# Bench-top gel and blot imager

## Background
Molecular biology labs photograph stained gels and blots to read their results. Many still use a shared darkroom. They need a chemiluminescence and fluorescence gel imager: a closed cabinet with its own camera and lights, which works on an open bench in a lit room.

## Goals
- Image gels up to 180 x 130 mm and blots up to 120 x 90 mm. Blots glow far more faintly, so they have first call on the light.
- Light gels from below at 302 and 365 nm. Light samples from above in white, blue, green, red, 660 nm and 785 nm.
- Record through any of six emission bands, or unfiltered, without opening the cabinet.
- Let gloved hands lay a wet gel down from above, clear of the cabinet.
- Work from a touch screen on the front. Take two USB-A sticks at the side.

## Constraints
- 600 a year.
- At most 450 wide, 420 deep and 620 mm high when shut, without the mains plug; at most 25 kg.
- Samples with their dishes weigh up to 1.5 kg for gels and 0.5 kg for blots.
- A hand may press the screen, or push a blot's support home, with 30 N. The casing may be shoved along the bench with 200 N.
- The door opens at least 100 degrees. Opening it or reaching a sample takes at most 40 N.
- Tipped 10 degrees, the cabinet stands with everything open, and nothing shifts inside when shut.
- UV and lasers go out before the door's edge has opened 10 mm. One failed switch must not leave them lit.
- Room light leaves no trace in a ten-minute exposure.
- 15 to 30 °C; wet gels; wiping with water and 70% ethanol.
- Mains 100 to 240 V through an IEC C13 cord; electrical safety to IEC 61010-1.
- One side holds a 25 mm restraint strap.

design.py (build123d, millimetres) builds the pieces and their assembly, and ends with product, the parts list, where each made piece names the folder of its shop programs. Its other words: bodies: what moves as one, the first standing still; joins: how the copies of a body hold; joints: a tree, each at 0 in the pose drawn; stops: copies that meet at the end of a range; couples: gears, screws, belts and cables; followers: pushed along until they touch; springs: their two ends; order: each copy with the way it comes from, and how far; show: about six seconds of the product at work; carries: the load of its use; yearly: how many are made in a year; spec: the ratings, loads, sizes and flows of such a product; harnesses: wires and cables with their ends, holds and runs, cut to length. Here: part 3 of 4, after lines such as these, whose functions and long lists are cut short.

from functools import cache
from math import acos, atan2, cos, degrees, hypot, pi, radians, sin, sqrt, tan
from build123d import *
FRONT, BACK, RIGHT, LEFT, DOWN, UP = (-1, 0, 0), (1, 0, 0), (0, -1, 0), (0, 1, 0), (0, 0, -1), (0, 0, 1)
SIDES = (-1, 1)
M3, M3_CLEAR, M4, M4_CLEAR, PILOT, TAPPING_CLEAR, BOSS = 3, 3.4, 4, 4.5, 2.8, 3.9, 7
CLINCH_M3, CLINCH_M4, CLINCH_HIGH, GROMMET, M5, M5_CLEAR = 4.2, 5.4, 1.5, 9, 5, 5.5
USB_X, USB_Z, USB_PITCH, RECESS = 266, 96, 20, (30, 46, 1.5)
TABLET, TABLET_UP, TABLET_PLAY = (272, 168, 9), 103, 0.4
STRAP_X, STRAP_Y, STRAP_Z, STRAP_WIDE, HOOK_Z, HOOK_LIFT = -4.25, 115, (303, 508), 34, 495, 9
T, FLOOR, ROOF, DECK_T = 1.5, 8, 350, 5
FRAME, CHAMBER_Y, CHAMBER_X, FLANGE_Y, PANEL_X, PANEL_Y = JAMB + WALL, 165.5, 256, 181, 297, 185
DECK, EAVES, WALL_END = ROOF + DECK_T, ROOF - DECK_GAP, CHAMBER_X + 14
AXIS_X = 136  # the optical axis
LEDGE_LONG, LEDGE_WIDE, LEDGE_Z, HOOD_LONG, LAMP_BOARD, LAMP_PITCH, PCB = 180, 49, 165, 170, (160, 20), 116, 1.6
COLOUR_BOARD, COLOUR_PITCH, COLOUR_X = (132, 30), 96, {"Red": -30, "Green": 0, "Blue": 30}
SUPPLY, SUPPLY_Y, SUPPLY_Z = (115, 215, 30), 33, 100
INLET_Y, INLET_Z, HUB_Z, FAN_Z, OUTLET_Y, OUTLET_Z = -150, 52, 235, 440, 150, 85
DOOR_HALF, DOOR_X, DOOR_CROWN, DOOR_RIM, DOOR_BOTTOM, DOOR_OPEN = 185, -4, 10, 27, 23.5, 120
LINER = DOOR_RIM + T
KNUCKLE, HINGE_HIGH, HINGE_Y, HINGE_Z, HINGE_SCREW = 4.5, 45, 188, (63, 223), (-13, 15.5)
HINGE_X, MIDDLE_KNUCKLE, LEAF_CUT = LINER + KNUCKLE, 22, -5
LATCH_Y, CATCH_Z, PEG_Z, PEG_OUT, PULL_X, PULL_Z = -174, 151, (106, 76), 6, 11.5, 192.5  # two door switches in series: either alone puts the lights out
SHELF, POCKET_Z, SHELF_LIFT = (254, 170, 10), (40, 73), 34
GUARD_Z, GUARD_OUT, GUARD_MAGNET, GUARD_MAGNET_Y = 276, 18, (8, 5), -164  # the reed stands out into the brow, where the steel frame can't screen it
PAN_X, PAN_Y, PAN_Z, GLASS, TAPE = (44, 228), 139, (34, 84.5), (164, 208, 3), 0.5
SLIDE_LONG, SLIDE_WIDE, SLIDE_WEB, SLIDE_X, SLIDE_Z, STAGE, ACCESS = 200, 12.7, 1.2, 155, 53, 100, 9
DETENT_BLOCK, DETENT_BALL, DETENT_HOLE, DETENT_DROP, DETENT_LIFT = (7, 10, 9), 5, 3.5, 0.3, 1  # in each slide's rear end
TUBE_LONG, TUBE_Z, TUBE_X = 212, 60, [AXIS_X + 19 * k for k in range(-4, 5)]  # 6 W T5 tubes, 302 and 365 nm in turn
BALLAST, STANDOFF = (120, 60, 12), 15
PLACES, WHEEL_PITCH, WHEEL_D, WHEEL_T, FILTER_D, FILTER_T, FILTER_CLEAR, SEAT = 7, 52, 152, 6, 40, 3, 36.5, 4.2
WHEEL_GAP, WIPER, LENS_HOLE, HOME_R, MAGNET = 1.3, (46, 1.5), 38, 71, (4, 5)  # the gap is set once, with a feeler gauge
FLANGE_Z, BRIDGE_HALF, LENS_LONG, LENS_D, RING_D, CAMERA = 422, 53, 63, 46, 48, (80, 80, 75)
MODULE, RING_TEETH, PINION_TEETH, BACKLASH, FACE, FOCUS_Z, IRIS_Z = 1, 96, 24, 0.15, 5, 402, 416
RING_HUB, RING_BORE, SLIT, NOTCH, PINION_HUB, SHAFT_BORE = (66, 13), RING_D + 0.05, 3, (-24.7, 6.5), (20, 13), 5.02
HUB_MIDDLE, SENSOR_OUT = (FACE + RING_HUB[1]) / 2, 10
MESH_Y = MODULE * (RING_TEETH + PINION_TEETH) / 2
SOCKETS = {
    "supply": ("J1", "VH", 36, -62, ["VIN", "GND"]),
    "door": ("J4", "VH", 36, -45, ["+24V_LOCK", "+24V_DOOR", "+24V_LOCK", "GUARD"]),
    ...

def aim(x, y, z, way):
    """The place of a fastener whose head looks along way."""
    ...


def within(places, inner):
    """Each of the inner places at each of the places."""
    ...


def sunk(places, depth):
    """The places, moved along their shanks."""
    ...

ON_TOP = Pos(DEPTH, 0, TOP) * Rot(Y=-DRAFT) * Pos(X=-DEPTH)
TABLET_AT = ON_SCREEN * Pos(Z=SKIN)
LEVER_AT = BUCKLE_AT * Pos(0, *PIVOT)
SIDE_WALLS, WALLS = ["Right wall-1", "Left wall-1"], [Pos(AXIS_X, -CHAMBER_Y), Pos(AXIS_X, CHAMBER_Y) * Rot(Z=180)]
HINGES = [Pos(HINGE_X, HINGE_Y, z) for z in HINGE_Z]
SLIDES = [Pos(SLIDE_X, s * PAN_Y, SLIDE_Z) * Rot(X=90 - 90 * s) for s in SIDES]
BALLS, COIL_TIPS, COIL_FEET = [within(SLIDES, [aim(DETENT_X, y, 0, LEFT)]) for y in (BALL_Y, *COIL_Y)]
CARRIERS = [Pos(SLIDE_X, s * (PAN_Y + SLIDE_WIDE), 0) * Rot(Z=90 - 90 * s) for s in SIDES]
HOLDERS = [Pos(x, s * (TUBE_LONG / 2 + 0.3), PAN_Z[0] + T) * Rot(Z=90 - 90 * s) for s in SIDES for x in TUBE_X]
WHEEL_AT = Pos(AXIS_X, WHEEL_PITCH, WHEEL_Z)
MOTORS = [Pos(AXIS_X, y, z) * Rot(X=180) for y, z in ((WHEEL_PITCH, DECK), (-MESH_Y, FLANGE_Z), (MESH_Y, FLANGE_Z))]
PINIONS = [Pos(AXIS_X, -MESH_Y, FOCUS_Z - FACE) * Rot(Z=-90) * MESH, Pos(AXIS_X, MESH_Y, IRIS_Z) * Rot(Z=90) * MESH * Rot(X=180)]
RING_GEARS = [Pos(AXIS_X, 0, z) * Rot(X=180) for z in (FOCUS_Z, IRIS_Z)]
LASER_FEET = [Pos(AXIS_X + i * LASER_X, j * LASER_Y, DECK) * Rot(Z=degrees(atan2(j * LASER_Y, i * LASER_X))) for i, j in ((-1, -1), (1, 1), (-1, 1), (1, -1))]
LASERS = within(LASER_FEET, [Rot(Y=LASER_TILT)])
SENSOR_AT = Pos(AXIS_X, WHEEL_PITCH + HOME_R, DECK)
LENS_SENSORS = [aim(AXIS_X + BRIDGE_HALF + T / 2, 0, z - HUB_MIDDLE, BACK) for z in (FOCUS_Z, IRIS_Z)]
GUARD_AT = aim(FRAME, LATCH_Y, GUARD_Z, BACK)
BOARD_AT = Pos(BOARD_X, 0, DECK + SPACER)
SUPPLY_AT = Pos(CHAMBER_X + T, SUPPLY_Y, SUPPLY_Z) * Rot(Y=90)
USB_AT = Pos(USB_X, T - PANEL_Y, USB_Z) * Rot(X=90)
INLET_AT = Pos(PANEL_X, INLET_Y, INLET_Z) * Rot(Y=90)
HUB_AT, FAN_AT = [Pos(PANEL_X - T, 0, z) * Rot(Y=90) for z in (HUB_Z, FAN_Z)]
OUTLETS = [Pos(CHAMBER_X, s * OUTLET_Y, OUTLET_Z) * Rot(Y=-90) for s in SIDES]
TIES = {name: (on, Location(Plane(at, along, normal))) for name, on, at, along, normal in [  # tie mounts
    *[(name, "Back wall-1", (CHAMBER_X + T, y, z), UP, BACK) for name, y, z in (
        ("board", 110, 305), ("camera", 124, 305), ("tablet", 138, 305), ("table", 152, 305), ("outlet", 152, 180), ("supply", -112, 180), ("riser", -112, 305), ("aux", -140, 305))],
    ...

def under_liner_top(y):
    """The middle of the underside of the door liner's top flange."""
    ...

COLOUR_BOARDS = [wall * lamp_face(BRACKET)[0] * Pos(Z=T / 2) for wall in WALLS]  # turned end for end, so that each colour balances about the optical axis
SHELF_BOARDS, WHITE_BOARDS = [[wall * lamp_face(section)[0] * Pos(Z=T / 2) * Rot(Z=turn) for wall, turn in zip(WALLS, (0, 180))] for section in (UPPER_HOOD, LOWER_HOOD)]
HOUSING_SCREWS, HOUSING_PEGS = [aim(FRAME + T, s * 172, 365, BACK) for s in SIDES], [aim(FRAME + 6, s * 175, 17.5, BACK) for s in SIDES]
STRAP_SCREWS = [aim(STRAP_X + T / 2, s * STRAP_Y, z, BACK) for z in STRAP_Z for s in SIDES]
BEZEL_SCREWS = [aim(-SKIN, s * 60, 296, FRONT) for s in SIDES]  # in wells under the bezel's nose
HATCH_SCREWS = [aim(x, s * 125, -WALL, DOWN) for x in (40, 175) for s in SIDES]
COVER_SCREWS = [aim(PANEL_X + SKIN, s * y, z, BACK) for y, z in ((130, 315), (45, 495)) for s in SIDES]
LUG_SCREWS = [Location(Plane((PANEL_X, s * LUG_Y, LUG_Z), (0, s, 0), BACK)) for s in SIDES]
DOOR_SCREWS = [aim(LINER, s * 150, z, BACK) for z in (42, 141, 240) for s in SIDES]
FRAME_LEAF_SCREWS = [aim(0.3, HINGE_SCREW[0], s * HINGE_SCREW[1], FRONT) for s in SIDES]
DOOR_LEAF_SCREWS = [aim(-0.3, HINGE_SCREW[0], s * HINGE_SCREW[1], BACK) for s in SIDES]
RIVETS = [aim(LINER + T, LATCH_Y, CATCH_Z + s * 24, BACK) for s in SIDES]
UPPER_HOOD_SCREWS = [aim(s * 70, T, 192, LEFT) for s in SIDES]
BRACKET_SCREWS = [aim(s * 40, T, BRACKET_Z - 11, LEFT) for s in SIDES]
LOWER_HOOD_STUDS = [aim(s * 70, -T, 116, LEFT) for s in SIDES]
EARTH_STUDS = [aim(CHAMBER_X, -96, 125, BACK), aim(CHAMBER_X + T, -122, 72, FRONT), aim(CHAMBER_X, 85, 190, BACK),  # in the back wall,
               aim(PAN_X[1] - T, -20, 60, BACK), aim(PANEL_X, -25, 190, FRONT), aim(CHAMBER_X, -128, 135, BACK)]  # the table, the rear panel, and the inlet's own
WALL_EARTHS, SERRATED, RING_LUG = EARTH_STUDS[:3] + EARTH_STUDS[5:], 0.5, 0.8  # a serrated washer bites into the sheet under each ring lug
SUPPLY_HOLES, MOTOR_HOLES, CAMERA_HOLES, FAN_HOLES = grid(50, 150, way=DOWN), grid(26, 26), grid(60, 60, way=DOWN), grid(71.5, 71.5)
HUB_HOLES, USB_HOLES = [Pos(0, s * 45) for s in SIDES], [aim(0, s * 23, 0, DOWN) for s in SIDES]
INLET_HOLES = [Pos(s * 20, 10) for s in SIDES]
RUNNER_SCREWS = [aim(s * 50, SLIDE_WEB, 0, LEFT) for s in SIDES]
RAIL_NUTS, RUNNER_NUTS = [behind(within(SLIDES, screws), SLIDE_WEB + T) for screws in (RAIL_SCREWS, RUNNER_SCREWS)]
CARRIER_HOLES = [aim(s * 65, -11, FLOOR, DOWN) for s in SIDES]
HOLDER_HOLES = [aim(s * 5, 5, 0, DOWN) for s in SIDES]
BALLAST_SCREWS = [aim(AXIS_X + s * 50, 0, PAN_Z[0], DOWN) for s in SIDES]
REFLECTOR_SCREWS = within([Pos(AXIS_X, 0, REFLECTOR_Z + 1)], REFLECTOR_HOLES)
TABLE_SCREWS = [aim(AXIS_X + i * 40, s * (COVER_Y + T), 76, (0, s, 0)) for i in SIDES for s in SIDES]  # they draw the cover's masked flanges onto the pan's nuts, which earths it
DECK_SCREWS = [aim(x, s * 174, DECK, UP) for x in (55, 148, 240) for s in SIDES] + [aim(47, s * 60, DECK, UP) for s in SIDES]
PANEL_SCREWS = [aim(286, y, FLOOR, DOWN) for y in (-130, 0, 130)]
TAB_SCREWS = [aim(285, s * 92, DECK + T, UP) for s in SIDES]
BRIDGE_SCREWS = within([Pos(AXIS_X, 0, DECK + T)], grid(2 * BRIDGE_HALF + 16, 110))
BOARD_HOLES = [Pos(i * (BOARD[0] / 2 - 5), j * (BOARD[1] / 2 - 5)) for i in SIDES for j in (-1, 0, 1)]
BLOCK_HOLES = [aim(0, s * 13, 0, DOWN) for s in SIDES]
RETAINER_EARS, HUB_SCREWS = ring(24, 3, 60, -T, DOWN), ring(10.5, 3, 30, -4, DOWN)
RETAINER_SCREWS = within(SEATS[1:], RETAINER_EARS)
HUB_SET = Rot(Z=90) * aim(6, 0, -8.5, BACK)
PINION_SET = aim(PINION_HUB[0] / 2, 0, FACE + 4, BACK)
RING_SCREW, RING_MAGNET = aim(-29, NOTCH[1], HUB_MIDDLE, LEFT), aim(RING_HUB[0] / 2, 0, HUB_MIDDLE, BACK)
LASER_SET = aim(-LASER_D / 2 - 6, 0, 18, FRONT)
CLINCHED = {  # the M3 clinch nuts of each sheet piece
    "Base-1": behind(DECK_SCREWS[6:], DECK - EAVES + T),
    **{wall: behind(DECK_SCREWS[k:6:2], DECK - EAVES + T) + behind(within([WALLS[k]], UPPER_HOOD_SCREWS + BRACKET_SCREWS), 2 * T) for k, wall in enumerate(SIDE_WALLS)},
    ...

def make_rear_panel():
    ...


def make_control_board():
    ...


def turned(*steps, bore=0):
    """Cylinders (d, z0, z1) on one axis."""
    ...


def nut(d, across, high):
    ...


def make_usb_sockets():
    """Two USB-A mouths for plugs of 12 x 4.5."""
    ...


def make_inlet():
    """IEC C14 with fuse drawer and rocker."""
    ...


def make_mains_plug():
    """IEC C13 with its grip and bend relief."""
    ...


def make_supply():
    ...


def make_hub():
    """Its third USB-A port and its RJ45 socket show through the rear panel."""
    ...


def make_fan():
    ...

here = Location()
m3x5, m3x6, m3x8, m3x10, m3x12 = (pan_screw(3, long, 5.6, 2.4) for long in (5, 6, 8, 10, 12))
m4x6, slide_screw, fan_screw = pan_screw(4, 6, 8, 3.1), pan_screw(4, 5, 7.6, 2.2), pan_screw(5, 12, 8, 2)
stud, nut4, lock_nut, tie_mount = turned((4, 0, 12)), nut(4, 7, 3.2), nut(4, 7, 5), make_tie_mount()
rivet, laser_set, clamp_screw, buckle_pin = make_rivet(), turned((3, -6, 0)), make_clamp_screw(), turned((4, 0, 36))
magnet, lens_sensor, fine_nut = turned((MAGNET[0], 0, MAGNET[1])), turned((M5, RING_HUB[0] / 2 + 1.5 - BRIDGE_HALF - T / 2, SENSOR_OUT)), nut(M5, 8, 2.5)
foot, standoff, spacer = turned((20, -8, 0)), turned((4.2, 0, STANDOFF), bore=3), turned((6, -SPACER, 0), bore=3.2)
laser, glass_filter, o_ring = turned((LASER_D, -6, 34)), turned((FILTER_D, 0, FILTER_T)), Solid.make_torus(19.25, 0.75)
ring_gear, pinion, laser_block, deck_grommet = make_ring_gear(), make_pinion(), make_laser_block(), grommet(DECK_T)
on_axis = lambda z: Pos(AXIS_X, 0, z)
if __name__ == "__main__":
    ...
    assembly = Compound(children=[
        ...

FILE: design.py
        on_axis(FOCUS_Z) * turned((RING_D, -19, 0), bore=42.1),  # Focus ring-1
        on_axis(IRIS_Z) * turned((RING_D, -RING_HUB[1], 0), bore=42.1),  # Iris ring-1
        *[p * ring_gear for p in RING_GEARS],  # Ring gear
        *[p * RING_SCREW * clamp_screw for p in RING_GEARS],  # Ring clamp screw
        *[p * RING_MAGNET * Pos(Z=-MAGNET[1]) * magnet for p in RING_GEARS],  # Ring magnet
        *[p * lens_sensor for p in LENS_SENSORS],  # Lens sensor
        *[p * fine_nut for p in LENS_SENSORS],  # Lens sensor nut
        *[p * pinion for p in PINIONS],  # Pinion
        *[p * PINION_SET * turned((3, -8, 0)) for p in PINIONS],  # Pinion set screw
        *[p * laser_block for p in LASERS],  # Laser block
        *[p * m3x10 for p in sunk(within(LASER_FEET, BLOCK_HOLES), -DECK_T)],  # Block screw
        *[p * laser for p in LASERS[:2]],  # Laser 660
        *[p * laser for p in LASERS[2:]],  # Laser 785
        *[p * LASER_SET * laser_set for p in LASERS],  # Laser set screw
        BOARD_AT * make_control_board(),  # Control board-1
        *[BOARD_AT * p * spacer for p in BOARD_HOLES],  # Board spacer
        *[BOARD_AT * p * Pos(Z=PCB) * m3x12 for p in BOARD_HOLES],  # Board screw
        SUPPLY_AT * make_supply(),  # Power supply-1
        *[SUPPLY_AT * p * m4x6 for p in sunk(SUPPLY_HOLES, -T)],  # Supply screw
        here * make_rear_panel(),  # Rear panel-1
        *[p * m3x6 for p in PANEL_SCREWS + TAB_SCREWS],  # Panel screw
        INLET_AT * make_inlet(),  # Mains inlet-1
        *[INLET_AT * p * m3x6 for p in sunk(INLET_HOLES, -2.5)],  # Inlet screw
        INLET_AT * make_mains_plug(),  # Mains plug-1
        USB_AT * make_usb_sockets(),  # USB sockets-1
        *[USB_AT * p * turned((3, 0, 8)) for p in sunk(USB_HOLES, T)],  # USB stud
        *[USB_AT * p * nut(3, 5.5, 2.4) for p in sunk(USB_HOLES, -2.5)],  # USB nut
        HUB_AT * make_hub(),  # USB hub-1
        *[HUB_AT * p * m3x6 for p in sunk(HUB_HOLES, -T)],  # Hub screw
        FAN_AT * make_fan(),  # Fan-1
        *[FAN_AT * p * fan_screw for p in sunk(FAN_HOLES, -T)],  # Fan screw
        *[p * tie_mount for _, p in TIES.values()],  # Tie mount
    ])


# ---------------------------------------------------------------- The product

def copies(name, count, first=1):
    return [f"{name}-{k}" for k in range(first, first + count)]


def put(what, way, travel):
    return {"put": [what] if isinstance(what, str) else what, "from": list(way), "travel": travel}


def axis_of(place):
    return [round(v, 4) for v in Plane(place).z_dir]


def drive(name, places, first=1, travel=18):
    """The steps that put fasteners in along their shanks, one for each direction."""
    ways = {}
    for copy, place in zip(copies(name, len(places), first), places):
        ways.setdefault(tuple(axis_of(place)), []).append(copy)
    return [put(names, way, travel) for way, names in ways.items()]


def clinch(host):
    """The steps that press in a piece's M3 clinch nuts."""
    return drive("Clinch nut", CLINCHED[host], NUT_HOSTS.index(host) + 1)


def group(name, steps, *path):
    """A sub-assembly, and the way in which it then goes in."""
    return [{"group": name, "steps": steps}, {"put": ["@" + name], "path": [list(move) for move in path]}]


def joined(names, to, how):
    return [[name, to, how] for name in names]


def made(material, finish, *names):
    return {name: {"folder": name.lower().replace(" ", "_"), "material": material, "finish": finish} for name in names}


def standard(size, *names, **more):
    return {name: {"bought": size, **more} for name in names}


def bought(name, finish, grams, material="ABS", tapped=(), d=M3, deep=6, **more):
    pitch = {M3: 0.5, M4: 0.7}[d]
    threads = [{"male": False, "d": d, "pitch": pitch, "from": list(p.position), "to": list((p * Pos(Z=-deep)).position)} for p in tapped]
    return {"bought": name, "finish": finish, "grams": grams, "material": material, "threads": threads + more.pop("threads", []), **more}


def thread(male, d, pitch, start, end):
    return {"male": male, "d": d, "pitch": pitch, "from": [0, 0, start], "to": [0, 0, end]}

def hinge(name, on, moves, at, axis, **more):
    return {"name": name, "type": "hinge", "on": on, "moves": moves, "at": list(at), "axis": list(axis), **more}


def slide(name, on, moves, at, axis, travel, **more):
    return {"name": name, "type": "slide", "on": on, "moves": moves, "at": list(at), "axis": list(axis), "range": [0, travel], **more}


BLUE, GREY, BLACK, ANODISED = "#1e32b4 paint", "#d4d5d8 paint", "#161616 paint", "black anodised aluminium"
SLIDE = "three-section ball slide 200 x 35 x 12.7 with stops and hold-in detent 5 N, its compression spring of free length 9.5, 1.5 N/mm"
LENS, MOTOR = "C-mount lens 25 mm f/0.95, from 0.17 m", "stepper motor NEMA 14, 24 V drive, 0.5 A, 0.18 Nm"
SWITCH, HINGE = "snap-in plunger door switch 30 V 3 A, normally open, spring return", "die-cast butt hinge 45 x 38, black, steel pin, with 120 degree stop"

PIECES = {
    **made("ABS V0", BLUE, "Housing"),
    **made("ABS V0", GREY, "Bezel", "Top cover", "Rear cover", "Door skin"),
    **made("ABS", "white plastic", "Buckle plate", "Buckle lever"),
    **made("steel DC01", BLACK, "Base", "Seal lip", "Right wall", "Left wall", "Back wall", "Ledge", "Shelf stop", "Upper hood", "Lower hood", "Slide carrier",
            "Lamp bracket", "Camera bridge", "Retainer"),
    **made("mild steel S235", BLACK, "Hinge post"),
    **made("ABS", "black plastic", "Filter cell"),
    **made("steel DC01", "blackened steel", "Strike"),
    **made("steel DC01", BLUE, "Rear panel"),
    **made("aluminium 5052-H32", BLACK, "Door liner", "Shelf pocket", "Blot shelf", "Table pan", "Table cover", "Glass frame"),
    **made("aluminium 5052-H32", "aluminium", "Reflector", "Tablet strap"),
    **made("aluminium 6061-T6", ANODISED, "Deck", "Filter wheel", "Wheel hub", "Ring gear", "Laser block"),
    **made("aluminium 6061-T6", "aluminium", "Nut plate", "Housing lug"),
    **made("acetal (POM)", "black plastic", "Pinion"),
    **made("foam", "black foam", "Door gasket", "Deck gasket", "Lens seal", "Glass tape", "Tablet cushion"),
    **made("foam", "light grey foam", "Buckle pad"),
    **made("felt", "black felt", "Wheel wiper"),
    **made("FR4", "green", "Control board"),
    **made("FR4", "black", "Colour LED board", "Shelf LED board", "White LED board"),
    **standard("TAPPING 3.5x16", "Top cover screw", "Strap screw", "Bezel screw", finish="blackened steel"),
    **standard("TAPPING 3.5x25", "Housing screw", "Door screw", finish="blackened steel"),
    **standard("ISO7045 M3x5", "Shelf board screw", "Lens motor screw", finish="blackened steel"),
    **standard("ISO7045 M3x6", "Rear cover screw", "Hood screw", "Bracket screw", "Ballast screw", "Reflector screw",
               "Retainer screw", "Bridge screw", "Camera screw", "Panel screw", "Inlet screw", "Hub screw", finish="blackened steel"),
    **standard("ISO7045 M3x6", "Carrier screw", "Table screw", finish="stainless steel"),
    **standard("ISO7045 M3x8", "Holder screw", "Lug screw", "Wheel hub screw", finish="blackened steel"),
    **standard("ISO7380 M4x5", "Rail screw", "Runner screw", finish="blackened steel"),
    **standard("ISO7045 M3x10", "White board screw", "Deck screw", "Block screw", finish="blackened steel"),
    **standard("ISO7045 M3x12", "Board screw"),
    **standard("ISO7045 M3x12", "Colour board screw", finish="blackened steel"),
    **standard("ISO4762 M3x16", "Ring clamp screw"),
    **standard("ISO7045 M4x6", "Supply screw", finish="blackened steel"),
    **standard("ISO10642 M4x16", "Frame leaf screw", finish="blackened steel"),
    **standard("ISO10642 M4x12", "Door leaf screw", finish="blackened steel"),
    **standard("ISO10642 M3x8", "Wheel motor screw"),
    **standard("ISO4026 M3x4", "Wheel set screw"),
    **standard("ISO4026 M3x6", "Laser set screw"),
    **standard("ISO4026 M3x8", "Pinion set screw"),
    **standard("STUD M3x8", "USB stud"),
    **standard("ISO4032 M3", "USB nut"),
    **standard("STUD M4x12", "Hood stud", "Earth stud"),
    **standard("ISO4032 M4", "Hood nut"),
    **standard("ISO10511 M4", "Earth nut"),
    **standard("CLINCH M4", "Rail clinch nut", "Runner clinch nut"),
    **standard("CLINCH M3", "Clinch nut"),
    **standard("STANDOFF M3x15", "Reflector standoff"),
    **standard("ISO4035 M8x1", "Sensor nut"),
    **standard("ISO4035 M5x0.5", "Lens sensor nut", "Guard nut"),
    **standard("RIVET 3x3", "Strike rivet", finish="blackened steel"),
    **standard("FOOT 20x8", "Foot"),
    **standard("MAGNET 4x5", "Home magnet", "Ring magnet"),
    **standard("MAGNET 8x5", "Guard magnet"),
    **standard("ORING 37x1.5", "Filter O-ring"),
    "Buckle pin": bought("knurled pin 4 x 36", "zinc steel", 3.5, "steel"),
    "Buckle washer": bought("wave spring washer 4.3 x 9, free height 1.3, 15 N/mm", "stainless steel", 0.05, "stainless spring steel 301"),
    "Fan screw": bought("self-tapping fan screw 5 x 12", "blackened steel", 2, "steel", threads=[thread(True, 5, -1.6, 0, -12)]),
    "Seam sealant": bought("black neutral-cure silicone sealant", "black rubber", 45, "silicone"),
    "Glass sealant": bought("grey neutral-cure silicone sealant", "dark grey rubber", 4, "silicone"),
    "Seam tape": bought("self-adhesive closed-cell EPDM foam tape 3 x 1.5", "black foam", 1, "foam"),
    "Earth washer": bought("serrated lock washer DIN 6798 A M4", "stainless steel", 0.15, "stainless steel 304"),
    "Deck spacer": bought("aluminium spacer 6 x 3.2 x 1.5", "aluminium", 0.1, "aluminium"),
    "Frame leaf": bought(HINGE, BLACK, 24, "zinc"),
    "Door leaf": bought(HINGE, BLACK, 28, "zinc"),
    "Guard switch": bought("reed proximity switch M5x0.5, 30 V 0.5 A, normally open", "stainless steel", 4, "stainless steel 304", threads=[thread(True, M5, 0.5, 0, 25)]),
    "Board spacer": bought("nylon spacer 6 x 3.2 x 5", "white plastic", 0.1, "PA6"),
    "Tie mount": bought("self-adhesive cable tie mount 12.5 x 12.5", "black plastic", 0.3, "PA6"),
    "Deck grommet": bought("rubber grommet for a 9 mm hole in 5 mm plate", "black rubber", 1, "rubber EPDM"),  # filled with sealant round the wires
    "Table grommet": bought("rubber grommet for a 9 mm hole in 1.5 mm sheet", "black rubber", 0.5, "rubber EPDM"),
    "Tablet": bought("tablet PC 10.8 in with USB-C dock socket, 20 W", "black glass", 700),
    "Chamber outlet": bought("snap-in panel receptacle Mini-Fit 3-way", "white plastic", 3, "PA6"),
    "Magnet catch": bought("snap-in ferrite magnet catch 35 N", "black plastic", 14),
    "Door switch": bought(SWITCH, "black plastic", 9),
    "Switch plunger": bought(SWITCH, "white plastic", 1),
    "Excitation filter": bought("band-pass excitation filter 470 nm, framed strip", "clear", 10, "glass"),
    **{f"{colour} filter": bought(f"band-pass excitation filter {nm} nm, 25 x 3.5 in its ring", f"{colour.lower()} clear", 4, "glass") for colour, nm in zip(COLOUR_X, (628, 526, 460))},
    "Filter glass": bought("UV-pass, visible-blocking filter glass ZWB1 (UG11 type), 164 x 208 x 3", "black glass", 290, "glass"),
    "Slide rail": bought(SLIDE, "blackened steel", 90, "steel"),
    "Slide middle": bought(SLIDE, "blackened steel", 70, "steel"),
    "Slide runner": bought(SLIDE, "blackened steel", 45, "steel"),
    "Detent ball": bought(SLIDE, "steel", 0.5, "bearing steel 100Cr6"),
    "Detent spring": bought(SLIDE, "stainless steel", 0.15, "stainless spring steel 301"),
    "Ballast": bought("potted two-channel electronic ballast 24 V 34 W with leads, for 5 or 4 T5 tubes", "aluminium", 160, "aluminium", [aim(s * 50, 0, 0, DOWN) for s in SIDES]),
    "Tube holder": bought("G5 twist lamp holder with spring clip contacts", "white plastic", 7, "PBT-GF30", HOLDER_HOLES, deep=8),
    "UV tube 302": bought("UV-B lamp T5 6 W 302 nm", "white glass", 22, "glass"),
    "UV tube 365": bought("UV-A lamp T5 6 W 365 nm", "white glass", 22, "glass"),
    "Stepper motor": bought(MOTOR, "blackened steel", 170, "steel", MOTOR_HOLES, deep=4.5),
    "Stepper shaft": bought(MOTOR, "steel", 8, "steel"),
    "Emission filter": bought("band-pass interference filter 40 x 3", "#b0482a clear", 9, "glass"),
    "Home sensor": bought("Hall proximity sensor M8x1, 5 V", "nickel", 15, "brass", threads=[thread(True, 8, 1, -DECK_T, 20)]),
    "Lens sensor": bought("Hall proximity sensor M5x0.5, 5 V", "nickel", 5, "brass", threads=[thread(True, M5, 0.5, -19, SENSOR_OUT)]),
    "Camera": bought("cooled CCD camera 8.3 Mpx 16 bit, 24 V 36 W, with heat sink and fan", ANODISED, 750, "aluminium", CAMERA_HOLES, threads=[thread(False, 25.4, 0.794, 0, 6)]),
    "Lens": bought(LENS, ANODISED, 200, "aluminium", threads=[thread(True, 25.4, 0.794, 0, 4)]),
    "Focus ring": bought(LENS, ANODISED, 25, "aluminium"),
    "Iris ring": bought(LENS, ANODISED, 15, "aluminium"),
    "Laser 660": bought("laser diode module 660 nm with driver and diffuser, 24 V 1.5 W", "brass", 22, "brass"),
    "Laser 785": bought("laser diode module 785 nm with driver and diffuser, 24 V 1.5 W", "brass", 22, "brass"),
    "Power supply": bought("enclosed power supply 100-240 V to 24 V 200 W, with mains filter and overload cut-out", "aluminium", 660, "aluminium", SUPPLY_HOLES, M4),
    "Mains inlet": bought("IEC C14 inlet 250 V with rocker switch and fuse 5x20 T3.15A", "black plastic", 45, "PA6 V0"),
    "Mains plug": bought("IEC C13 plug of the mains cord, 250 V 10 A", "#3a3b40 plastic", 30, "PVC"),
    "USB sockets": bought("twin USB-A panel socket with leads", "black plastic", 20),
    "USB hub": bought("USB-C dock with hub and Ethernet, 24 V 30 W", "blackened steel", 180, "aluminium", HUB_HOLES),
    "Fan": bought("fan 80 x 15, 24 V 2 W", "black plastic", 60, "PBT-GF30"),
}

TUBES = copies("UV tube 302", len(TUBE_X[::2])) + copies("UV tube 365", len(TUBE_X[1::2]))
TUBE_PLACES = list(zip(TUBES, [*range(0, len(TUBES), 2), *range(1, len(TUBES), 2)]))
MOUNTS = dict(zip(TIES, copies("Tie mount", len(TIES))))
NUT_HOSTS = [host for host, places in CLINCHED.items() for _ in places]
NUTS_IN = {host: copies("Clinch nut", len(places), NUT_HOSTS.index(host) + 1) for host, places in CLINCHED.items()}
DETENTS = {"right detent": 1, "left detent": 2}
PLUNGERS = {"upper plunger": 1, "lower plunger": 2}
LASER_COPIES = copies("Laser 660", 2) + copies("Laser 785", 2)

BODIES = {
    "frame": ["Base-1"],
    "door": ["Door skin-1", "Door liner-1", "Door gasket-1", "Strike-1", "Shelf pocket-1", *copies("Door screw", 6), *copies("Nut plate", 2), *copies("Door leaf", 2),
             *copies("Door leaf screw", 4), "Guard magnet-1", *copies("Strike rivet", 2)],
    "shelf": ["Blot shelf-1"],
    **{name: [f"Switch plunger-{k}"] for name, k in PLUNGERS.items()},
    "right rail": ["Slide middle-1"],
    "left rail": ["Slide middle-2"],
    **{name: [f"Detent ball-{k}"] for name, k in DETENTS.items()},
    "plug": ["Mains plug-1"],
    "table": ["Table pan-1", "Table grommet-1", "Ballast-1", "Reflector-1", "Table cover-1", "Glass frame-1", "Glass tape-1", "Filter glass-1", "Glass sealant-1",
              "Earth stud-4", "Earth washer-4", "Earth nut-4", MOUNTS["moving"], *TUBES, *NUTS_IN["Table pan-1"],
              *copies("Slide runner", 2), *copies("Runner screw", 4), *copies("Ballast screw", 2), *copies("Tube holder", len(HOLDERS)), *copies("Holder screw", 2 * len(HOLDERS)),
              *copies("Reflector standoff", 4), *copies("Reflector screw", 4), *copies("Runner clinch nut", 4), *copies("Table screw", 4)],
    "wheel": ["Filter wheel-1", *copies("Retainer", 6), "Wheel hub-1", "Wheel set screw-1", "Home magnet-1", "Stepper shaft-1", *copies("Emission filter", 6),
              *copies("Filter O-ring", 6), *copies("Retainer screw", len(RETAINER_SCREWS)), *copies("Wheel hub screw", 3)],
    "focus pinion": ["Pinion-1", "Pinion set screw-1", "Stepper shaft-2"],
    "iris pinion": ["Pinion-2", "Pinion set screw-2", "Stepper shaft-3"],
    "focus ring": ["Focus ring-1", "Ring gear-1", "Ring clamp screw-1", "Ring magnet-1"],
    "iris ring": ["Iris ring-1", "Ring gear-2", "Ring clamp screw-2", "Ring magnet-2"],
    "lever": ["Buckle lever-1"],
}

JOINS = [
    *[join for k, wall in enumerate(SIDE_WALLS, 1) for join in joined(["Base-1", "Back wall-1", f"Ledge-{k}"], wall, "weld")],  # spot welds
    *joined(["Base-1", "Shelf stop-1"], "Back wall-1", "weld"),
    ["Seal lip-1", "Base-1", "weld"],  # all round
    ["Hinge post-1", "Left wall-1", "weld"],  # stitched along both sides, and to the top flange
    ["Shelf pocket-1", "Door liner-1", "weld"], ["Glass frame-1", "Table cover-1", "weld"],
    *joined(copies("Hood stud", 2), "Right wall-1", "press"),
    *joined(copies("Hood stud", 2, 3), "Left wall-1", "press"),
    *joined(copies("Earth stud", 3) + ["Earth stud-6"], "Back wall-1", "press"),
    *joined(copies("Reflector standoff", 4) + copies("Runner clinch nut", 4) + ["Earth stud-4"], "Table pan-1", "press"),
    *joined(copies("USB stud", 2) + ["Earth stud-5"], "Rear panel-1", "press"),
    *[join for k in (1, 2) for join in joined(copies("Rail clinch nut", 2, 2 * k - 1), f"Slide carrier-{k}", "press")],
    *[join for host, nuts in NUTS_IN.items() for join in joined(nuts, host, "press")],
    ["Ring gear-1", "Focus ring-1", "clamp"], ["Ring gear-2", "Iris ring-1", "clamp"],
    *[[f"Ring magnet-{k}", f"Ring gear-{k}", "glue"] for k in (1, 2)],
    *[[f"{colour} filter-{k}", f"Filter cell-{k}", "glue"] for colour in COLOUR_X for k in (1, 2)],
    *joined(["Filter glass-1", "Table cover-1"], "Glass sealant-1", "glue"),
    *joined(["Base-1", "Back wall-1", *SIDE_WALLS], "Deck gasket-1", "glue"),
    ["Seam tape-1", "Rear cover-1", "glue"], ["Wheel wiper-1", "Deck-1", "glue"], ["Guard magnet-1", "Door liner-1", "glue"],
    *joined(copies("Foot", 4) + ["Seam sealant-1"], "Base-1", "glue"),
    *joined(copies("Housing lug", 2), "Housing-1", "glue"),
    *[join for k in (1, 2) for join in joined(copies("Tablet cushion", 2, 2 * k - 1), f"Tablet strap-{k}", "glue")],
    *[[MOUNTS[name], on, "glue"] for name, (on, _) in TIES.items()],
    *joined(["Magnet catch-1", *copies("Door switch", 2)], "Base-1", "snap"),
    *joined(copies("Chamber outlet", 2), "Back wall-1", "snap"),
    *joined(["Filter glass-1", "Glass frame-1"], "Glass tape-1", "glue"),
    *joined(["Housing-1", "Buckle plate-1"], "Buckle pad-1", "glue"),
    *[[tube, f"Tube holder-{k + end}", "clamp"] for tube, k in TUBE_PLACES for end in (1, len(TUBES) + 1)],  # the pins turn into spring contacts
    ["Door gasket-1", "Door liner-1", "glue"], ["Lens seal-1", "Deck-1", "glue"], ["Home magnet-1", "Filter wheel-1", "glue"], ["Buckle pin-1", "Buckle plate-1", "press"],
]

OPEN, RAILS = {"door": DOOR_OPEN}, {"right rail": STAGE, "left rail": STAGE}
JOINTS = [
    hinge("door", "frame", "door", (HINGE_X, HINGE_Y, HINGE_Z[0]), DOWN, range=[0, DOOR_OPEN], holds_by=["Magnet catch-1", "Strike-1"]),
    *[slide(name, "frame", name, (FRAME, LATCH_Y, z), FRONT, PEG_OUT, after=OPEN, range=[-4, PEG_OUT]) for name, z in zip(PLUNGERS, PEG_Z)],
    # the table hangs on both slides, and draws their middle members out with it
    slide("right rail", "frame", "right rail", SLIDES[0].position, FRONT, STAGE, after=OPEN, holds_by=["Detent ball-1", "Slide runner-1"]),
    slide("left rail", "frame", "left rail", SLIDES[1].position, FRONT, STAGE, after={**OPEN, "right rail": STAGE}),
    slide("table", "right rail", "table", (AXIS_X, 0, SLIDE_Z), FRONT, STAGE, after={**OPEN, **RAILS}),
    *[slide(name, "frame", name, at.position, axis_of(at), DETENT_LIFT, range=[-DETENT_DROP, DETENT_LIFT]) for name, at in zip(DETENTS, BALLS)],
    slide("plug", "frame", "plug", INLET_AT.position, BACK, 16, comes_out=True),
    slide("shelf", "door", "shelf", (LINER + 5, 0, POCKET_Z[1]), UP, SHELF_LIFT, after=OPEN, comes_out=True, holds_by="hand"),  # for a blot it is laid on the ledges
    # wheel, focus and iris stand at their home sensors; the motors' holding torque keeps them where they are set
    hinge("wheel", "frame", "wheel", WHEEL_AT.position, UP),
    hinge("focus motor", "frame", "focus pinion", PINIONS[0].position, UP, range=[0, 640]),
    hinge("iris motor", "frame", "iris pinion", PINIONS[1].position, UP, range=[-360, 0]),
    hinge("focus", "frame", "focus ring", RING_GEARS[0].position, UP, range=[-160, 0]),
    hinge("iris", "frame", "iris ring", RING_GEARS[1].position, UP, range=[0, 90]),
    hinge("buckle", "frame", "lever", LEVER_AT.position, axis_of(LEVER_AT * Rot(Y=90)), range=[-15, 197], holds_by=["Buckle washer-1", "Buckle lever-1"]),
]


def mounts_on(*hosts):
    return [put(MOUNTS[name], axis_of(at), 10) for name, (on, at) in TIES.items() if on in hosts]


def lamp_steps(k):
    """The three lamps of one side, each built aside and lowered in."""
    def lamp(base, boards, screw, *stack):
        steps = [put(f"{base}-{k + 1}", UP, 0), *clinch(f"{base}-{k + 1}"), *stack, *drive(screw, [boards[k]] * 2, 2 * k + 1)]
        return group(f"{base.lower()} {k + 1}", steps, (0, 20 - 40 * k, 0), (10, 70 - 140 * k, 0), (0, 0, 260))

    on = lambda name, boards: put(f"{name}-{k + 1}", axis_of(boards[k]), 20)
    cell = group(f"cell {k + 1}", [put(f"Filter cell-{k + 1}", UP, 0), put([f"{colour} filter-{k + 1}" for colour in COLOUR_X], axis_of(COLOUR_BOARDS[k] * Rot(X=180)), 10)],
                 [20 * v for v in axis_of(COLOUR_BOARDS[k])])
    return [*lamp("Lower hood", WHITE_BOARDS, "White board screw", on("White LED board", WHITE_BOARDS), on("Excitation filter", WHITE_BOARDS)),
            *lamp("Upper hood", SHELF_BOARDS, "Shelf board screw", on("Shelf LED board", SHELF_BOARDS)),
            *lamp("Lamp bracket", COLOUR_BOARDS, "Colour board screw", on("Colour LED board", COLOUR_BOARDS), *cell)]


def hinge_screws(name, screws, swung, way):
    """A hinge's screws are driven with the hinge open; what swings away for that is moved aside."""
    return [{**step, "aside": {copy: [60 * v for v in way] for copy in swung}} for step in drive(name, within(HINGES, screws))]


CHAMBER_STEPS = [
    put("Back wall-1", UP, 0), put(["Earth stud-1", "Earth stud-3", "Earth stud-6"], FRONT, 18), put("Earth stud-2", BACK, 18), put("Shelf stop-1", FRONT, 20),
    *group("right wall", [put("Right wall-1", UP, 0), *clinch("Right wall-1"), put(copies("Hood stud", 2), RIGHT, 18), put("Ledge-1", LEFT, 20)], (0, -60, 0)),
    *group("left wall", [put("Left wall-1", UP, 0), *clinch("Left wall-1"), put(copies("Hood stud", 2, 3), LEFT, 18), put("Hinge post-1", LEFT, 20),
                         put("Ledge-2", RIGHT, 20)], (0, 60, 0)),
]
TABLE_STEPS = [
    put("Table pan-1", UP, 0), *clinch("Table pan-1"), put(copies("Reflector standoff", 4), DOWN, 25), *drive("Runner clinch nut", RUNNER_NUTS), put("Earth stud-4", FRONT, 18),
    put("Earth washer-4", BACK, 18), put("Earth nut-4", BACK, 18), put("Table grommet-1", BACK, 10), *mounts_on("Table pan-1"),
    *[step for k, s in enumerate(SIDES, 1) for step in group(f"slide {k}", [
        put(f"Slide carrier-{k}", UP, 0), *clinch(f"Slide carrier-{k}"), put(copies("Rail clinch nut", 2, 2 * k - 1), (0, s, 0), 18),
        put([f"Slide rail-{k}", f"Slide middle-{k}", f"Slide runner-{k}", f"Detent ball-{k}", f"Detent spring-{k}"], (0, -s, 0), 40),
        put(copies("Rail screw", 2, 2 * k - 1), (0, -s, 0), 25)], (0, 50 * s, 0))],
    *drive("Runner screw", within(SLIDES, RUNNER_SCREWS), 1, 25),
    put("Ballast-1", UP, 60), *drive("Ballast screw", BALLAST_SCREWS), put(copies("Tube holder", len(HOLDERS)), UP, 60), *drive("Holder screw", within(HOLDERS, HOLDER_HOLES)),
    put("Reflector-1", UP, 50), *drive("Reflector screw", REFLECTOR_SCREWS),
    *[{**put(tube, UP, 40), "turn": {"at": [TUBE_X[k], 0, TUBE_Z], "axis": list(LEFT), "angle": 90}} for tube, k in TUBE_PLACES],
    *group("table top", [put("Table cover-1", UP, 0), put("Glass frame-1", DOWN, 25),
                         put("Glass tape-1", UP, 10), put("Filter glass-1", UP, 10), {"put": ["Glass sealant-1"], "in_place": "poured"}], (0, 0, 30)),
    *drive("Table screw", TABLE_SCREWS),
]
WHEEL_STEPS = [
    put("Filter wheel-1", UP, 0), put([*copies("Emission filter", 6), "Home magnet-1"], DOWN, 12), put(copies("Filter O-ring", 6), DOWN, 10), put(copies("Retainer", 6), DOWN, 10),
    *drive("Retainer screw", RETAINER_SCREWS), put("Wheel hub-1", DOWN, 15), *drive("Wheel hub screw", HUB_SCREWS),
]
CAMERA_STEPS = [
    put("Camera bridge-1", UP, 0), put("Camera-1", UP, 20), put(["Lens-1", "Focus ring-1", "Iris ring-1"], DOWN, 80), *drive("Camera screw", CAMERA_HOLES),
    *[put([f"Stepper motor-{k}", f"Stepper shaft-{k}"], UP, 40) for k in (2, 3)], *drive("Lens motor screw", within(MOTORS[1:], MOTOR_HOLES)),
    *[step for k in (2, 1) for step in (
        *group(f"ring {k}", [put(f"Ring gear-{k}", UP, 0), put(f"Ring magnet-{k}", BACK, 10)], (0, 0, -70)), put(f"Ring clamp screw-{k}", RIGHT, 25), put(f"Pinion-{k}", DOWN, 70))],
    *drive("Pinion set screw", within(PINIONS, [PINION_SET]), 1, 8), put(copies("Lens sensor", 2), BACK, 25), put(copies("Lens sensor nut", 2), BACK, 15),
]
DECK_STEPS = [
    put("Deck-1", UP, 0), put(copies("Deck grommet", 2), UP, 12), put("Lens seal-1", UP, 10), put("Wheel wiper-1", DOWN, 10), put(["Stepper motor-1", "Stepper shaft-1"], UP, 40),
    *drive("Wheel motor screw", within(MOTORS[:1], MOTOR_HOLES)),
    put("Home sensor-1", UP, 12), put("Sensor nut-1", UP, 30), *mounts_on("Deck-1"),
    *[step for k, (laser, at) in enumerate(zip(LASER_COPIES, LASERS), 1) for step in (put(f"Laser block-{k}", UP, 20), put(laser, axis_of(at), 45))],
    *drive("Block screw", within(LASER_FEET, BLOCK_HOLES)), *drive("Laser set screw", within(LASERS, [LASER_SET]), 1, 8),
    *group("wheel", WHEEL_STEPS, (0, 0, -30)), *drive("Wheel set screw", [HUB_SET], 1, 8),
    *group("camera", CAMERA_STEPS, (0, 0, 60)), *drive("Bridge screw", BRIDGE_SCREWS),
    put(copies("Board spacer", 6), UP, 10), put("Control board-1", UP, 20), *drive("Board screw", BOARD_HOLES),
]
PANEL_STEPS = [
    put("Rear panel-1", UP, 0), *clinch("Rear panel-1"), put("Earth stud-5", BACK, 18), put("Earth washer-5", FRONT, 18), put("Earth nut-5", FRONT, 18),
    put(copies("USB stud", 2), RIGHT, 12), put("USB sockets-1", LEFT, 20), put(copies("USB nut", 2), LEFT, 18), put("Mains inlet-1", BACK, 30), *drive("Inlet screw", [INLET_AT] * 2),
    put(["USB hub-1", "Fan-1"], FRONT, 30), *drive("Hub screw", [HUB_AT] * 2), *drive("Fan screw", [FAN_AT] * 4),
]
HOUSING_STEPS = [
    put("Housing-1", UP, 0), put("Housing lug-1", LEFT, 20), put("Housing lug-2", RIGHT, 20), put("Top cover-1", UP, 30), *drive("Top cover screw", within([ON_TOP], HATCH_SCREWS)),
    *group("buckle", [put("Buckle plate-1", UP, 0), put("Buckle pad-1", LEFT, 10), put("Buckle lever-1", axis_of(LEVER_AT), 25),
                      put(copies("Buckle washer", 2), axis_of(LEVER_AT), 20), put("Buckle pin-1", axis_of(LEVER_AT * Rot(Y=90)), 45)], (0, -20, 0)),
]
SCREEN_STEPS = [
    put("Bezel-1", UP, 0), put("Tablet-1", BACK, 70),
    *[step for k in (1, 2) for step in group(f"strap {k}", [put(f"Tablet strap-{k}", UP, 0), put(copies("Tablet cushion", 2, 2 * k - 1), FRONT, 10)], (60, 0, 0))],
    *drive("Strap screw", STRAP_SCREWS),
]
DOOR_STEPS = [
    put("Door liner-1", UP, 0), put("Shelf pocket-1", BACK, 20), put("Strike-1", BACK, 10), *drive("Strike rivet", RIVETS), put("Door gasket-1", BACK, 20),
    put(copies("Nut plate", 2), FRONT, 30), put("Guard magnet-1", axis_of(under_liner_top(GUARD_MAGNET_Y)), 20),
    *[put([f"Door leaf-{k}", f"Frame leaf-{k}"], BACK, 20) for k in (1, 2)],
    *hinge_screws("Door leaf screw", DOOR_LEAF_SCREWS, copies("Frame leaf", 2), LEFT),
    put("Door skin-1", FRONT, 50), *drive("Door screw", DOOR_SCREWS, 1, 28), {"put": ["Blot shelf-1"], "path": [[0, 0, SHELF_LIFT], [25, 0, 0]]},
]
ORDER = [
    put("Base-1", UP, 0), *clinch("Base-1"), put("Seal lip-1", FRONT, 10), *group("chamber", CHAMBER_STEPS, (260, 0, 0)), put(copies("Foot", 4), DOWN, 10),
    {"put": ["Seam sealant-1"], "in_place": "poured"},  # laid with a gun through the open top
    put("Magnet catch-1", FRONT, 30), put([*copies("Door switch", 2), *copies("Switch plunger", 2)], BACK, 230), put("Guard switch-1", BACK, 30), put("Guard nut-1", BACK, 30),
    put([*copies("Chamber outlet", 2), "Earth washer-2"], FRONT, 20), put([f"Earth washer-{k}" for k in (1, 3, 6)], BACK, 18), *mounts_on("Back wall-1", *SIDE_WALLS),
    put("Power supply-1", BACK, 50), *drive("Supply screw", within([SUPPLY_AT], SUPPLY_HOLES)), put([f"Earth nut-{k}" for k in (1, 3, 6)], BACK, 18),
    *lamp_steps(0), *lamp_steps(1), *drive("Hood nut", within(WALLS, LOWER_HOOD_STUDS)), *drive("Hood screw", within(WALLS, UPPER_HOOD_SCREWS)),
    *drive("Bracket screw", within(WALLS, BRACKET_SCREWS), 1, 50), put("Deck gasket-1", UP, 30), put(copies("Deck spacer", len(DECK_SCREWS)), UP, 10),
    *group("deck", DECK_STEPS, (0, 0, 60)), *drive("Deck screw", DECK_SCREWS),
    *group("table", TABLE_STEPS, (-6, 0, 0), (0, 0, 22), (-250, 0, 0)), *drive("Carrier screw", within(CARRIERS, CARRIER_HOLES)),
    {"put": ["Earth nut-2"], "path": [[-12, 0, 0], [0, 0, 40], [-260, 0, 0]]},
    *group("rear panel", PANEL_STEPS, (70, 0, 0)), *drive("Panel screw", PANEL_SCREWS + TAB_SCREWS),
    *group("housing", HOUSING_STEPS, (-330, 0, 0)), *drive("Housing screw", HOUSING_SCREWS, 1, 28), *drive("Lug screw", LUG_SCREWS),
    *group("screen", SCREEN_STEPS, (0, 0, HOOK_LIFT), (-60, 0, 0)), *drive("Bezel screw", BEZEL_SCREWS),
    *group("rear cover", [put("Rear cover-1", UP, 0), put("Seam tape-1", FRONT, 10)], (40, 0, 0)), *drive("Rear cover screw", COVER_SCREWS),
    *group("door", DOOR_STEPS, (-120, 0, 0)), *hinge_screws("Frame leaf screw", FRAME_LEAF_SCREWS, BODIES["door"] + BODIES["shelf"], FRONT), put("Mains plug-1", BACK, 30),
]


# ---------------------------------------------------------------- Wiring; inside the covers

def end(on, by, at, out, **more):
    return {"on": on, "by": by, "at": [round(v, 2) for v in at], "out": list(out), **more}


def socket(name, **more):
    return {"board": "Control board-1", "ref": SOCKETS[name][0], **more}


def wires(nets, size, amps, a="a", b="b", first=1):
    """Wires pin for pin; each net has its colour."""
    colour = lambda net, k: COLOURS.get(net) or ("white", "yellow", "orange", "violet")[k % 4]
    return [[net, f"{a}.{k + first}", f"{b}.{k + 1}", f"{size} {colour(net, k)}", amps] for k, net in enumerate(nets)]


def harness(name, after, ends, *runs, bundle=3, cover=None, **conductors):
    """The runs' ties hold a bundle of that diameter on their mounts; two ends without names are a and b."""
    seat = lambda at: [round(v, 2) for v in (at * Pos(Z=3.5 + bundle / 2)).position]
    holds = {tie: {"tie": MOUNTS[tie], "at": seat(at), "along": axis_of(at * Rot(Y=90))} for tie, (_, at) in TIES.items() if any(tie in run for run in runs)}
    return {"name": name, "after": after, "ends": ends if isinstance(ends, dict) else dict(zip("ab", ends)), "holds": holds,
            "runs": [{"via": run, "cover": cover} if cover else run for run in runs], **conductors}


def branch(name, far, size, amps, *way, after="@deck"):
    """A lead from a socket of the control board."""
    return harness(name.capitalize() + " lead", after, [socket(name, keyed="labelled"), far], ["a", *way, "b"], wires=wires(SOCKETS[name][4], size, amps))


def usb(name, z, far, *way):
    """A cable from the hub's left end."""
    port = end("USB hub-1", "USB-C" if name == "tablet" else "USB-A", (PORT_X, 55, z), LEFT, row=BACK)
    return harness(name.capitalize() + " USB cable", "@deck", [port, far], ["a", *way, "b"], bundle=3.2, cables=[{"kind": "USB cable", "d": 3.2, "from": "a", "to": "b", "amps": 1}])


def laser_lead(k, *way):
    return branch(f"laser {k}", end(LASER_COPIES[k - 1], "lead", (LASERS[k - 1] * Pos(Z=34)).position, axis_of(LASERS[k - 1])), "AWG26", 0.06, *way)


def lamp_harness(k, s):
    name, nets = f"lamp {k}", SOCKETS[f"lamp {k}"][4]
    boards = {"b": ("Colour", 0, 4), "c": ("White", 4, 7), "d": ("Shelf", 7, 9)}
    ends = {"a": socket(name, fitted_in_place=True), **{to: {"board": f"{board} LED board-{k}", "ref": "J1"} for to, (board, *_) in boards.items()}}
    colour = [name, 100, [228, s * 150, 300], "b"] if s < 0 else [name, 185, [215, 158, 262], "colour", 95, [50, 152, 295], "b"]
    return harness(f"Lamp harness {k}", "@deck", ends, ["a", 215, [250, s * 110, 395], [243, s * 148, 375], [243, s * 148, 335], name], colour,
                   [name, 155, [245, s * 155, 160], "c"], [name, 80, [240, s * 155, 215], "d"],
                   cover="ties", wires=[w for to, (_, first, last) in boards.items() for w in wires(nets[first:last], "AWG26", 0.06, b=to, first=first + 1)])


def tube_lead(k, holder):
    """From the ballast's side to one tube holder."""
    (x, y, _), z = holder.position, PAN_Z[0] + 8
    s, start = 1 if y > 0 else -1, AXIS_X + (x - AXIS_X) * 0.65
    ends = [end("Ballast-1", "lead", (start, s * BALLAST[1] / 2, z), (0, s, 0), row=BACK, pitch=3), end(f"Tube holder-{k}", "spring", (x, y, z), (0, -s, 0), row=BACK, pitch=5)]
    return harness(f"Tube lead {k}", "Holder screw-1", ends, ["a", round(hypot(x - start, abs(y) - BALLAST[1] / 2)) + 1, "b"], wires=wires([f"TUBE{k}{pin}" for pin in "AB"], "AWG24", 0.16))


COLOURS = {"L": "brown", "N": "blue", "PE": "green-yellow", "GND": "black", "VIN": "red", "+24V_AUX": "red", "+24V_LOCK": "red", "+24V_SAFE": "orange", "+5V": "red",
           "RED": "brown", "GREEN": "green", "BLUE": "blue"}
PORT_X, INLET_TAB, TERMINAL_Y = PANEL_X - 14, INLET_Y + 33.5, SUPPLY_Y - SUPPLY[1] / 2 + 14
ring_on = lambda k, out: end(f"Earth stud-{k}", "ring M4", (EARTH_STUDS[k - 1] * Pos(Z=T + SERRATED)).position, out, row=axis_of(EARTH_STUDS[k - 1]))
terminal = lambda z: end("Power supply-1", "ferrule", (280, TERMINAL_Y, z), RIGHT, row=UP, pitch=8)
outlet_lead = lambda k: end(f"Chamber outlet-{k}", "lead", (OUTLETS[k - 1] * Pos(Z=-14)).position, BACK, row=UP, pitch=4.6)
switch_tab = lambda k, up: end(f"Door switch-{k}", "spade 2.8", (FRAME + T + 26, LATCH_Y, PEG_Z[k - 1] + up), BACK)
HARNESSES = [
    harness("Mains cord", "Mains plug-1", [end("Mains inlet-1", "C13", (INLET_AT * Pos(Z=46.5)).position, BACK, drawn="Mains plug-1"),
            {"by": "open", "at": [465, INLET_Y, 4], "out": [-0.96, 0, 0.28]}],
            ["a", 131, [400, INLET_Y, 28], "b"], cables=[{"kind": "3x0.75 cable", "d": 6.2, "from": "a", "to": "b",
                    "cores": [[net, pin, pin, COLOURS[net], 1.5] for net, pin in zip(("L", "N", "PE"), "123")]}]),
    harness("Mains leads", "Supply screw-1", [end("Mains inlet-1", "spade 4.8", (PORT_X, INLET_TAB, INLET_Z - 4), LEFT, row=UP, pitch=8), terminal(70)],
            ["a", 150, [280, -95, 24], [268, -112, 34], [268, -100, 66], "b"], wires=wires(["L", "N"], "0.75 mm2", 1.5)),
    harness("Mains earth", "Supply screw-1", [end("Mains inlet-1", "spade 4.8", (PORT_X, INLET_TAB, INLET_Z + 9), LEFT), ring_on(6, DOWN)], ["a", 170, [287, -92, 85], [285, -135, 100], "b"],
            wires=wires(["PE"], "0.75 mm2", 0)),
    harness("Supply earth", "Supply screw-1", [ring_on(1, DOWN), terminal(88)], ["a", 52, "b"], wires=wires(["PE"], "0.75 mm2", 0)),
    harness("Table earth", "@table", [ring_on(2, UP), ring_on(4, UP)], ["a", 290, [243, -72, 150], "b"], wires=wires(["PE"], "0.75 mm2", 0)),
    harness("Panel earth", "Supply screw-1", [ring_on(3, RIGHT), ring_on(5, LEFT)], ["a", 200, [275, 45, 170], [275, 30, 215], [280, 12, 170], "b"], wires=wires(["PE"], "0.75 mm2", 0)),

    harness("Supply harness", "@deck", {"a": terminal(125), "b": socket("supply"), "c": end("Camera-1", "barrel", (AXIS_X + 40, -15, FLANGE_Z + 20), BACK),
            "d": end("USB hub-1", "barrel", (PORT_X, -55, HUB_Z - 10), RIGHT)},
            ["a", 85, "supply", 130, "riser", 155, [280, -112, 355], [283, -90, 400], "b"], ["riser", 245, [278, -116, 360], [250, -70, 440], "c"], ["supply", 90, "d"], bundle=7.1,
            wires=[w for to, amps in (("b", 3.4), ("c", 1.5), ("d", 1.3)) for w in wires(["VIN", "GND"], "AWG18", amps, b=to)]),
    harness("Door harness", "@deck", {"a": socket("door"), "b": switch_tab(1, 5), "d": switch_tab(2, -5),
            "c": end("Guard switch-1", "lead", (GUARD_AT * Pos(Z=25 - GUARD_OUT)).position, BACK)},
            ["a", 220, [285, -100, 385], [283, -160, 345], [275, -173, 315], "door 1", 272, "door 2", 52, "b"], ["door 2", 52, "d"], ["door 1", 135, "guard", 70, "c"], bundle=3.7, cover="ties",
            wires=wires(SOCKETS["door"][4][:1], "AWG22", 1.7) + wires(SOCKETS["door"][4][1:2], "AWG22", 1.7, b="d", first=2)
            + wires(SOCKETS["door"][4][2:], "AWG22", 0.02, b="c", first=3)),
    harness("Door link", "@deck", [switch_tab(1, -5), switch_tab(2, 5)], ["a", 42, "b"], wires=wires(["DOOR_LINK"], "AWG22", 1.7)),  # puts the two switches in series
    branch("aux", outlet_lead(1), "AWG22", 0.25, 210, [277, -60, 390], [280, -138, 360], "aux", 240, [285, -148, 110]),
    branch("table", outlet_lead(2), "AWG22", 1.4, 170, [288, 110, 385], [282, 152, 350], "table", 130, "outlet", 110, [285, 150, 110]),
    branch("fan", end("Fan-1", "lead", (288, 40, FAN_Z), LEFT), "AWG26", 0.1, 85, after="@rear panel"),
    branch("home", end("Home sensor-1", "lead", (SENSOR_AT * Pos(Z=25)).position, UP), "AWG26", 0.01, 130),
    *[branch(f"{axis} home", end(f"Lens sensor-{k}", "lead", (LENS_SENSORS[k - 1] * Pos(Z=SENSOR_OUT)).position, BACK), "AWG26", 0.01, long)
      for k, (axis, long) in enumerate((("focus", 60), ("iris", 65)), 1)],
    branch("wheel", end("Stepper motor-1", "lead", (AXIS_X, WHEEL_PITCH + 17.5, DECK + 26), LEFT), "AWG26", 0.5, 150, [165, 92, 383], [200, 85, 388]),
    *[branch(axis, end(f"Stepper motor-{k}", "lead", (AXIS_X + 17.5, y, FLANGE_Z + 26), BACK), "AWG26", 0.5, 130, [200, y * 0.8, 435]) for axis, k,
            y in (("focus", 2, -MESH_Y), ("iris", 3, MESH_Y))],
    laser_lead(1, 155, [185, -100, 392], "laser 1", 85), laser_lead(2, 95), laser_lead(3, 155, [185, 100, 392], "laser 3", 85), laser_lead(4, 95),
    *[lamp_harness(k, s) for k, s in enumerate(SIDES, 1)], *[tube_lead(k, holder) for k, holder in enumerate(HOLDERS, 1)],
    harness("Table cable", "@table", [end("Chamber outlet-2", "Mini-Fit 3", (OUTLETS[1] * Pos(Z=4)).position, FRONT, row=UP),
            end("Ballast-1", "JST XH 3", (AXIS_X + BALLAST[0] / 2, 12, 42), BACK, row=LEFT, fitted_in_place=True)],
            ["a", 75, [236, 140, 80], [246, 130, 52], "fixed", 250, [243, 76, 140], "moving", 70, [236, 14, 44], [222, 12, 44], "b"], cover="braid",
            wires=wires(SOCKETS["table"][4], "AWG26", 1.4)),
    usb("board", HUB_Z + 13, {"board": "Control board-1", "ref": "J2"}, 95, "board", 200, [280, 110, 355], [275, 85, 430]),
    usb("camera", HUB_Z, end("Camera-1", "USB-B", (AXIS_X + 40, 15, FLANGE_Z + 20), BACK, row=LEFT), 110, "camera", 255, [278, 124, 360], [245, 70, 445]),
    usb("tablet", HUB_Z - 13, end("Tablet-1", "USB-C", (TABLET_AT * Pos(70, 0, TABLET[2])).position, axis_of(TABLET_AT), row=LEFT), 125, "tablet", 290, [278, 138, 360],
            [235, 110, 410], [160, 97, 366], "screen", 260, [60, 60, 440], [20, 20, 420]),
    harness("Side USB lead", "@rear panel", [end("USB sockets-1", "lead", (USB_X, -172.5, USB_Z + 17), UP), end("USB hub-1", "Dupont 2x5", (PORT_X, -55, HUB_Z + 11), RIGHT, row=BACK)],
            ["a", 220, [282, -172, 190], [285, -120, 246], "b"], cables=[{"kind": "USB cable", "d": 4.5, "from": "a", "to": "b", "amps": 1}]),
]


# ---------------------------------------------------------------- Handling

def act(name, joint, start, stop, grip, at, by, *curve):
    return {"act": name, "joint": joint, "from": start, "to": stop, "grip": grip, "at": list(at), "hold": "Base-1", "by": by, "curve": [list(point) for point in curve],
            "source": "worked"}


def load(name, mate, on, at, by, *curve):
    return {"act": name, "mate": mate, "hold": on, "at": list(at), "by": by, "curve": [list(point) for point in curve], "source": "worked"}


PULL, TAB = (PULL_X, 7 - DOOR_HALF, 230), (PAN_X[0] + T, -PAN_Y - 7, SLIDE_Z + 4)
LATCH, RUNNING = ["bought latch of 35 N", ["Door gasket-1", "Seal lip-1"], "switch spring"], ["grease"]
DETENT = [*copies("Detent spring", 2), *[[f"Detent ball-{k}", f"Slide runner-{k}"] for k in DETENTS.values()], *RUNNING]
